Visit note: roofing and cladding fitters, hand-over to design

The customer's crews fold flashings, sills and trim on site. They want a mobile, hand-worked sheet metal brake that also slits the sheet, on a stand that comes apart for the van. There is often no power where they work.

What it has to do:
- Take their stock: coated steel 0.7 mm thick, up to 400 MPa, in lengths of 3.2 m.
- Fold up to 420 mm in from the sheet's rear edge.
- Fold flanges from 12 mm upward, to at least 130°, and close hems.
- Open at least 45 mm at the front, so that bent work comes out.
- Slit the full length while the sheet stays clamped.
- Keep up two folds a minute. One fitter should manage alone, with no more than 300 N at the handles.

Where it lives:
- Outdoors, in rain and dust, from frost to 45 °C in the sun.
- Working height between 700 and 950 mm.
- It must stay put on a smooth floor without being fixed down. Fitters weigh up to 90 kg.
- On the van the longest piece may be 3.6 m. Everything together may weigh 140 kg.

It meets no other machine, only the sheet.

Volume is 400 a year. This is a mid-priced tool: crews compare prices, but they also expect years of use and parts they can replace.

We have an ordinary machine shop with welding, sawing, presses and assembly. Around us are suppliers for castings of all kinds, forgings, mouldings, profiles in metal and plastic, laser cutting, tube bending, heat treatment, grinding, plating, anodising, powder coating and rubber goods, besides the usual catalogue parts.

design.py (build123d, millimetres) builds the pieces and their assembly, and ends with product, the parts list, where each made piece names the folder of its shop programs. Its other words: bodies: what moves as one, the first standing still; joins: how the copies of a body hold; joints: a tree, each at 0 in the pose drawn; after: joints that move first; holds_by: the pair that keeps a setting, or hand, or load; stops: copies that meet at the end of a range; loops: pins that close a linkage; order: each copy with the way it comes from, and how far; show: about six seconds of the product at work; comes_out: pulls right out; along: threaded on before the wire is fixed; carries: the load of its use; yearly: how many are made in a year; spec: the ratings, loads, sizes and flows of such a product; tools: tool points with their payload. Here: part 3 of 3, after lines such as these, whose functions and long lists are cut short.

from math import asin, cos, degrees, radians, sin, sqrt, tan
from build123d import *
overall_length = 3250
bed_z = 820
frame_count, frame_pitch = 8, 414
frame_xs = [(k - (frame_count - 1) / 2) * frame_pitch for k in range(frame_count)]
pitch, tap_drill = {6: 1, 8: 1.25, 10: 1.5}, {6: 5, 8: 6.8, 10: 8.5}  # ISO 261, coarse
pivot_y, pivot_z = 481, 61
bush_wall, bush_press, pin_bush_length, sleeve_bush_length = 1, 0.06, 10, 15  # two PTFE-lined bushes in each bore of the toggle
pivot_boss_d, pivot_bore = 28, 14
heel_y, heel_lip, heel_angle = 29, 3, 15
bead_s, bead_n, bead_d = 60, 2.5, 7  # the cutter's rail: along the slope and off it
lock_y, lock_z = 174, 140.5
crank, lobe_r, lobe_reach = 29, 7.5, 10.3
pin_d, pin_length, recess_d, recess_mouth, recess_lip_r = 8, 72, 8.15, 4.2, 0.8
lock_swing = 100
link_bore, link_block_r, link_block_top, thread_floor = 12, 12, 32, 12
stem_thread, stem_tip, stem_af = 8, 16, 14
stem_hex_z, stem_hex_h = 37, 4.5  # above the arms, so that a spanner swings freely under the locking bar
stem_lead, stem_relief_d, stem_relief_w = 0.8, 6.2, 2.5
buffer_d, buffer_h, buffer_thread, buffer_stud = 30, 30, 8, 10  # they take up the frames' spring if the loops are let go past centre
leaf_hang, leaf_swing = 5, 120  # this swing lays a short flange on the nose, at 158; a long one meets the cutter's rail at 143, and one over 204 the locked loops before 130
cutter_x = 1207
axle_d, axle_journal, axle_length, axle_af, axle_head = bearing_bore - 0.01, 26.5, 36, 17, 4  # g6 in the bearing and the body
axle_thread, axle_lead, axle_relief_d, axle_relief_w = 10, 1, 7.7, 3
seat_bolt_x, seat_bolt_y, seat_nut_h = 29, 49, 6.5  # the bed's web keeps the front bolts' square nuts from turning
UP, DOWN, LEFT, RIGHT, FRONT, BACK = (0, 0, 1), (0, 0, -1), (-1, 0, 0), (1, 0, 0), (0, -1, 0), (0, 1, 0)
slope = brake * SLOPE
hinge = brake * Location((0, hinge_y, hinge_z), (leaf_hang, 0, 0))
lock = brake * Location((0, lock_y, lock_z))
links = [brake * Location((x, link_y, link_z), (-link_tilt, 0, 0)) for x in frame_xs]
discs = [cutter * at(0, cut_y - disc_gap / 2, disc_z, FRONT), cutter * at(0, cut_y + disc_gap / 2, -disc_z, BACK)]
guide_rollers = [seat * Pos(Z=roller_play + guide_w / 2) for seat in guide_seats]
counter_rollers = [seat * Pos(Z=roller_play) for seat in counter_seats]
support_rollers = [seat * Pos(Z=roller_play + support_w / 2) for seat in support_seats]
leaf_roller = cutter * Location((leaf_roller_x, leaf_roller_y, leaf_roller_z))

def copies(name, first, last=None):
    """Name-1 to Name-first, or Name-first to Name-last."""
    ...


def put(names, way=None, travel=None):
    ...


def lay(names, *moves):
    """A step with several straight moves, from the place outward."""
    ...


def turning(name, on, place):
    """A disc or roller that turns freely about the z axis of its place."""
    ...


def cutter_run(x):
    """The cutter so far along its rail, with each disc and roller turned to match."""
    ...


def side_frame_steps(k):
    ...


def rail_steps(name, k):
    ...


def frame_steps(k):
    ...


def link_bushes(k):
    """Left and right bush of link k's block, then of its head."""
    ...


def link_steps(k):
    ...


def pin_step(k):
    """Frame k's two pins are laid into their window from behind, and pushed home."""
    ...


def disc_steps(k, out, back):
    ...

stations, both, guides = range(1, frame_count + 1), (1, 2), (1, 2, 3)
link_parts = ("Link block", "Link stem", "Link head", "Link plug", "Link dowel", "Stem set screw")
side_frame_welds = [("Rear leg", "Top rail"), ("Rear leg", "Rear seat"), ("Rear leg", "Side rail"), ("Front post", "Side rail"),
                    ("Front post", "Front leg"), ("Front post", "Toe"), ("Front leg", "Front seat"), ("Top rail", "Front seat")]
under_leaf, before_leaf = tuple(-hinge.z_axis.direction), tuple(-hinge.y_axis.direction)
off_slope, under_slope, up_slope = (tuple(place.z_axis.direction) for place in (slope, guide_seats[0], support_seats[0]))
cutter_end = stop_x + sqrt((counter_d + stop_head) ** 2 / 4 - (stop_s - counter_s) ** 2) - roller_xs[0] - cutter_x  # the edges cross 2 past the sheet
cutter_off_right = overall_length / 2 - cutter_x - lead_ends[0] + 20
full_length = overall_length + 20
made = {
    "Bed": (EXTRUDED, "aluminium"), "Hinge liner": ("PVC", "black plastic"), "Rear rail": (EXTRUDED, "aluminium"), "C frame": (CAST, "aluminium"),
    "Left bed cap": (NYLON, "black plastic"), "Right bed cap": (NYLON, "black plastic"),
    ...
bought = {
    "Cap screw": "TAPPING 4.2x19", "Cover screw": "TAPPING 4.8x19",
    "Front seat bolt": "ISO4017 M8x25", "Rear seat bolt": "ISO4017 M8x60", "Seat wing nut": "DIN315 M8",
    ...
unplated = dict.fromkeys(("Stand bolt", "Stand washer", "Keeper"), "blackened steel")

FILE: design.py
pieces = {
    **{name: {"folder": name.lower().replace(" ", "_"), "material": material, "finish": finish} for name, (material, finish) in made.items()},
    **{name: {"bought": size, "finish": unplated.get(name, "zinc steel")} for name, size in bought.items()},
    **{name: {"bought": "double-row angular contact ball bearing 3200-2RS, 10 x 30 x 14", "material": "steel", "finish": "steel", "grams": grams}
       for name, grams in (("Bearing outer ring", 36), ("Bearing inner ring", 14))},
    "Upper quick pin": {"bought": "ball detent pin 6 x 25 with ring", "material": "steel", "finish": "zinc steel", "grams": 13},
    "Lower quick pin": {"bought": "ball detent pin 6 x 30 with ring", "material": "steel", "finish": "zinc steel", "grams": 14},
    "Link dowel": {"bought": "spring pin 2.5 x 24, ISO 8752", "material": "spring steel", "finish": "blackened steel", "grams": 0.6},
    "Insert pin": {"bought": "spring pin 2 x 10, ISO 8752", "material": "spring steel", "finish": "blackened steel", "grams": 0.15},
    "Roller pin": {"bought": "pull dowel 6 x 28, ISO 8733", "material": "steel", "finish": "steel", "grams": 5.5},
    **{name: {"bought": f"wrapped plain bush {bore} x {bore + 2 * bush_wall} x {length}, ISO 3547, steel lined with bronze and PTFE",
              "material": "bronze", "finish": "zinc steel", "grams": grams}
       for name, bore, length, grams in (("Pin bush", pin_d, pin_bush_length, 2), ("Link bush", link_bore, sleeve_bush_length, 4.3),
                                         ("Pivot bush", pivot_bore, sleeve_bush_length, 5))},
    "Stop buffer": {"bought": "rubber buffer 30 x 30, 70 Shore A, with stud M8 x 10", "material": "rubber NR", "finish": "black rubber", "grams": 38,
                    "threads": [{"male": True, "d": buffer_thread, "pitch": pitch[buffer_thread], "from": [0, 0, 0], "to": [0, 0, -buffer_stud]}]},
    "Front seat nut": {"bought": "square nut M8, DIN 557", "material": "steel", "finish": "zinc steel", "grams": 6.3,
                       "threads": [{"male": False, "d": 8, "pitch": pitch[8], "from": [0, 0, 0], "to": [0, 0, seat_nut_h]}]},
    "Tape": {"bought": "self-adhesive steel measuring tape 16 x 3240, class II, millimetres printed black on yellow", "material": "spring steel",
             "finish": "#d9cf3a paint", "grams": 70},
    "Handle cap": {"bought": "ribbed plug for round tube 28 x 2", "material": "LDPE", "finish": "grey plastic", "grams": 3},
    "Toe plug": {"bought": "ribbed plug for square tube 30 x 30 x 3", "material": "LDPE", "finish": "black plastic", "grams": 4},
}
pieces["Nose strip"]["flexible"] = True
pieces["Link stem"]["threads"] = [{"male": True, "d": stem_thread, "pitch": pitch[stem_thread], "from": [0, 0, stem_hex_z - stem_relief_w],
                                   "to": [0, 0, stem_tip]}]
pieces["Disc axle"]["threads"] = [{"male": True, "d": axle_thread, "pitch": pitch[axle_thread], "from": [0, 0, -axle_journal - axle_relief_w],
                                   "to": [0, 0, -axle_length]}]
pieces["Link block"]["threads"] = [{"male": False, "d": stem_thread, "pitch": pitch[stem_thread], "from": [0, 0, link_block_top],
                                    "to": [0, 0, thread_floor]}]

product = {
    "name": "Mobile manual sheet metal brake, 3.2 m, with roller cutter and stand",
    "yearly": 400,
    "pieces": pieces,
    "bodies": {
        "frame": ["Bed-1"],
        "leaf": ["Leaf-1", "Leaf insert-1", *copies("Insert pin", 2), *copies("Leaf screw", 12),
                 *[copy for name in ("Handle block", "Lower plug", "Lower handle", "Handle cap", "Lower quick pin") for copy in copies(name, 4)]],
        "jaw": ["Clamping bar-1", "Nose strip-1", "Tape-1", "Stop screw-1",
                *copies("Arm screw", 32), *copies("Pivot washer", 16), *copies("Link washer", 16),
                *[copy for name in ("Left arm", "Right arm", "Pivot sleeve", "Pivot bolt", "Pivot nut", "Link sleeve", "Link bolt", "Link nut")
                  for copy in copies(name, frame_count)]],
        "locking bar": ["Locking bar-1", *copies("Bar pin", 16), *copies("Keeper", 32), *copies("Upper handle", 2), *copies("Handle grip", 2),
                        *[copy for name in ("Upper plug", "Stop lever", "Stop buffer", "Handle washer", "Handle bolt", "Upper quick pin")
                          for copy in copies(name, 4)]],
        **{f"link {k}": [f"{name}-{k}" for name in link_parts] + link_bushes(k) for k in stations},
        "cutter": ["Carriage-1", "Blade body-1", "Cutter grip-1", "Grip foot screw-1", "Grip post screw-1", "Roller pin-1", *copies("Cover screw", 4),
                   *[copy for name in ("Body screw", "Carriage cover", "Bearing inner ring", "Disc spacer", "Disc axle", "Axle nut")
                     for copy in copies(name, 2)],
                   *copies("Eccentric bush", 3), *copies("Guide screw", 3), *copies("Roller bush", 4), *copies("Support screw", 4),
                   "Roller arm-1", *copies("Roller arm screw", 2)],
        **{f"disc {k}": [f"Cutting disc-{k}", f"Bearing outer ring-{k}"] for k in both},
        **{f"guide roller {k}": [f"Guide roller-{k}"] for k in guides},
        **{f"counter roller {k}": [f"Counter roller-{k}"] for k in both},
        **{f"support roller {k}": [f"Support roller-{k}"] for k in both},
        "leaf roller": ["Leaf roller-1"],
    },
    "joins": [
        *[[f"{a}-{k}", f"{b}-{k}", "weld"] for k in both for a, b in side_frame_welds],  # MIG
        *[[f"{name} end-{2 * k - end}", f"{name}-{k}", "weld"] for name in ("Brace", "Foot rail") for k in both for end in (0, 1)],
        *[[f"Toe plug-{k}", f"Toe-{k}", "press"] for k in both],
        *[[f"Handle cap-{k}", f"Lower handle-{k}", "press"] for k in range(1, 5)],
        *[[f"Insert pin-{k}", "Leaf-1", "press"] for k in both],
        *[[f"{name}-{n}", f"C frame-{k}", "press"] for k in stations for name in ("Pivot bush", "Pin bush") for n in (k, k + frame_count)],
        *[[bush, f"Link {part}-{k}", "press"] for k in stations for bush, part in zip(link_bushes(k), ("block", "block", "head", "head"))],
        ["Nose strip-1", "Clamping bar-1", "snap"], ["Tape-1", "Clamping bar-1", "glue"],
        *[[f"Keeper-{k}", f"Bar pin-{(k + 1) // 2}", "snap"] for k in range(1, 33)],
        *[[f"Link dowel-{k}", f"Link head-{k}", "press"] for k in stations],
        *[[f"Handle grip-{k}", f"Upper handle-{k}", "press"] for k in both],
        # The quick pins catch by a sprung ball
        *[[f"Upper quick pin-{k}", f"Upper handle-{(k + 1) // 2}", "snap"] for k in range(1, 5)],
        *[[f"Lower quick pin-{k}", f"Lower handle-{k}", "snap"] for k in range(1, 5)],
        *[[f"Bearing outer ring-{k}", f"Cutting disc-{k}", "press"] for k in both],
        ["Roller pin-1", "Blade body-1", "press"],
    ],
    "joints": [
        # Shut, the links stand 4 degrees past centre and press the bar's heel on the frames; open, the loops' weight holds it on its buffers
        {"name": "lock", "type": "hinge", "on": "frame", "moves": "locking bar", "at": list(lock.position), "axis": LEFT, "range": [0, lock_swing]},
        # Jaw and links follow the locking bar through the loops: the jaw lifts 7.2 degrees, 61 at the nose
        {"name": "jaw", "type": "hinge", "on": "frame", "moves": "jaw", "at": [0, pivot_y, bed_z + pivot_z], "axis": LEFT},
        *[{"name": f"link {k}", "type": "hinge", "on": "locking bar", "moves": f"link {k}", "at": [x, lock_y, bed_z + lock_z - crank], "axis": LEFT}
          for k, x in zip(stations, frame_xs)],
        {"name": "cutter", "type": "slide", "on": "jaw", "moves": "cutter", "at": list((slope * Pos(cutter_x, bead_s, bead_n)).position),
         "axis": RIGHT, "range": [cutter_end, cutter_off_right], "comes_out": True},  # it cuts toward the stop, and goes on and off at the right
        # The cutter is run off its rail before the leaf is lifted
        {"name": "leaf", "type": "hinge", "on": "frame", "moves": "leaf", "at": list(hinge.position), "axis": LEFT, "range": [0, leaf_swing],
         "after": {"cutter": cutter_off_right}, "holds_by": "hand"},
        *[turning(f"disc {k}", "cutter", place) for k, place in zip(both, discs)],
        *[turning(f"guide roller {k}", "cutter", place) for k, place in zip(guides, guide_rollers)],
        *[turning(f"counter roller {k}", "cutter", place) for k, place in zip(both, counter_rollers)],
        *[turning(f"support roller {k}", "cutter", place) for k, place in zip(both, support_rollers)],
        turning("leaf roller", "cutter", leaf_roller),
    ],
    "loops": [{"between": [f"link {k}", "jaw"], "at": list(place.position), "axis": LEFT} for k, place in zip(stations, links)],
    "stops": [
        {"joint": "lock", "at": 0, "between": ["Locking bar-1", "C frame-4"]},
        {"joint": "lock", "at": lock_swing, "between": ["Stop buffer-2", "Clamping bar-1"]},
        {"joint": "leaf", "at": 0, "between": ["Leaf-1", "Bed-1"]},
        {"joint": "leaf", "at": leaf_swing, "between": ["Leaf-1", "Bed-1"]},
        {"joint": "cutter", "at": cutter_end, "between": ["Counter roller-1", "Stop screw-1"]},
    ],
    "tools": [{"on": "Bed-1", "at": [0, heel_y / 2, bed_z], "payload_kg": 22}],  # a steel sheet 3200 x 1250 x 0.7
    "carries": [{"on": ["Bed-1"], "newtons": 220}, {"on": copies("Foot rail", 2), "newtons": 1000}],  # the sheet; the operator
    "order": [
        # The stand
        {"group": "left side", "steps": side_frame_steps(1)}, put("@left side"),
        *[step for name in ("Brace", "Foot rail") for k in both
          for step in ({"group": f"{name} {k}", "steps": rail_steps(name, k)}, put(f"@{name} {k}", RIGHT, 30))],
        {"group": "right side", "steps": side_frame_steps(2)}, put("@right side", RIGHT, 60),
        put(copies("Stand sleeve", 4), LEFT, 40), put(copies("Stand sleeve", 5, 8), RIGHT, 40),
        put(copies("Stand washer", 4), LEFT, 10), put(copies("Stand bolt", 4), LEFT, 55),
        put(copies("Stand washer", 5, 8), RIGHT, 10), put(copies("Stand bolt", 5, 8), RIGHT, 55), put(copies("Toe plug", 2), FRONT, 20),
        {"group": "brake", "steps": [
            # Frames and bed
            put("Rear rail-1"), *[step for k in stations for step in ({"group": f"frame {k}", "steps": frame_steps(k)}, put(f"@frame {k}", UP, 60))],
            put(copies("Frame washer", 16), UP, 10), put(copies("Frame bolt", 16), UP, 30),
            put("Bed-1", FRONT, 60), put(copies("Bed washer", 8), UP, 20), put(copies("Bed bolt", 8), UP, 40), put(copies("Bed screw", 8), DOWN, 30),
            # The hinge
            put("Hinge liner-1", RIGHT, full_length),
            {"group": "leaf", "steps": [
                put("Leaf-1"), put("Leaf insert-1", RIGHT, full_length), put(copies("Insert pin", 2), before_leaf, 15),
                put(copies("Handle block", 2), LEFT, overall_length / 2), put(copies("Handle block", 3, 4), RIGHT, overall_length / 2),
                put(copies("Lower plug", 4), under_leaf, 30), put(copies("Leaf screw", 12), before_leaf, 35)]},
            put("@leaf", RIGHT, full_length),
            put("Left bed cap-1", LEFT, 15), put("Cap screw-1", LEFT, 25), put("Right bed cap-1", RIGHT, 15), put("Cap screw-2", RIGHT, 25),
            # The jaw and its links
            {"group": "clamping bar", "steps": [put("Clamping bar-1"), put("Nose strip-1", FRONT, 45),
                                                put("Tape-1", off_slope, 15), put("Stop screw-1", off_slope, 15)]},
            put("@clamping bar", UP, 150),
            put(copies("Pivot sleeve", 8), RIGHT, 80), put(copies("Left arm", 8), LEFT, 40), put(copies("Link sleeve", 8), RIGHT, 40),
            *[step for k in stations for step in (
                {"group": f"link {k}", "steps": link_steps(k)}, put(f"@link {k}", RIGHT, 80))],
            put(copies("Right arm", 8), RIGHT, 40),
            put(copies("Pivot washer", 9, 16), RIGHT, 10), put(copies("Pivot bolt", 8), RIGHT, 120),
            put(copies("Pivot washer", 8), LEFT, 25), put(copies("Pivot nut", 8), LEFT, 25),
            put(copies("Link washer", 9, 16), RIGHT, 10), put(copies("Link bolt", 8), RIGHT, 120),
            put(copies("Link washer", 8), LEFT, 25), put(copies("Link nut", 8), LEFT, 25), put(copies("Arm screw", 32), UP, 80),
            # The locking bar, pinned at each frame
            put("Locking bar-1", FRONT, 60), *[pin_step(k) for k in stations], put(copies("Keeper", 32), BACK, 15),
            put(copies("Upper plug", 4), UP, 60), put(copies("Stop lever", 4), DOWN, 35), put(copies("Stop buffer", 4), DOWN, 15),
            put(copies("Handle washer", 4), DOWN, 10), put(copies("Handle bolt", 4), DOWN, 25),
            put(copies("Rear seat bolt", 4), UP, 70)]},
        # The rear bolts stay in the rail and locate the brake; the front nuts slide along the bed's channel to their holes
        put("@brake", UP, 150), put(copies("Seat washer", 8), DOWN, 20), put(copies("Seat wing nut", 4), DOWN, 20),
        *[lay(f"Front seat nut-{k}", ((-1) ** k * 25, 0, 0), (0, 45, 0)) for k in range(1, 5)], put(copies("Front seat bolt", 4), DOWN, 25),
        # The handles
        *[step for k in both for step in (
            {"group": f"loop {k}", "steps": [put(f"Upper handle-{k}"), {"put": [f"Handle grip-{k}"], "along": f"Upper handle-{k}"}]},
            put(f"@loop {k}", UP, 70))],
        put(copies("Upper quick pin", 4), LEFT, 40), put(copies("Lower handle", 4), under_leaf, 60),
        put("Lower quick pin-1", LEFT, 40), put(copies("Lower quick pin", 2, 4), RIGHT, 40), put(copies("Handle cap", 4), under_leaf, 20),
        # The cutter
        {"group": "cutter", "steps": [
            put("Carriage-1"), put("Roller arm-1", under_slope, 25), put(copies("Roller arm screw", 2), under_slope, 25),
            put(copies("Guide roller", 3), under_slope, 20), put(copies("Eccentric bush", 3), under_slope, 20),
            put(copies("Guide screw", 3), under_slope, 35), put(copies("Support roller", 2), up_slope, 20),
            put(copies("Roller bush", 2), up_slope, 20), put(copies("Support screw", 2), up_slope, 30),
            put(copies("Counter roller", 2), under_slope, 20), put(copies("Roller bush", 3, 4), under_slope, 20),
            put(copies("Support screw", 3, 4), under_slope, 30),
            {"group": "blades", "steps": [
                put("Blade body-1"), put("Leaf roller-1", BACK, 30), put("Roller pin-1", DOWN, 45),
                *disc_steps(1, FRONT, BACK), *disc_steps(2, BACK, FRONT)]},
            put("@blades", FRONT, 50), put(copies("Body screw", 2), FRONT, 50),
            put("Cutter grip-1", UP, 60), put("Grip foot screw-1", FRONT, 60), put("Grip post screw-1", UP, 70),
            put("Carriage cover-1", UP, 110), put(copies("Cover screw", 2), LEFT, 25),
            put("Carriage cover-2", RIGHT, 10), put(copies("Cover screw", 3, 4), RIGHT, 25)]},
        put("@cutter", RIGHT, cutter_off_right),
    ],
    "show": [
        {"move": {"lock": lock_swing}, "seconds": 0.9},
        {"move": {"lock": 0}, "seconds": 0.9},
        {"move": cutter_run(cutter_end), "seconds": 1.4},
        {"move": cutter_run(cutter_off_right), "seconds": 1.1},
        {"move": {"leaf": leaf_swing}, "seconds": 1.2},
        {"move": {"leaf": 0}, "seconds": 0.8},
        {"move": cutter_run(0), "seconds": 0.5},
    ],
    "spec": {
        "size": [3257, 1052, 1659],
        "grams": 129000,
        "work": [{"drive": "lock", "by": "arm", "out": "jaw", "travel": 7.2}],  # 61 at the nose
        "mates": [[f"{name}-{k}", f"{seat} seat 6200"] for name, seat in (("Cutting disc", "housing"), ("Disc axle", "shaft")) for k in both],
        "loads": [
            # 3200 of 0.7 steel at 400 MPa takes 157 N m. The fold turns up to 1.9 times as fast as the leaf, and friction and
            # the leaf's weight add to it: 490 N at the handles as the fold passes square, for two people
            {"joint": "leaf", "newton_metres": 360},
            {"joint": "lock", "newtons": 290},  # with the links set for 3200 of 0.7 steel
            {"joint": "cutter", "newtons": 80},
        ],
    },
}
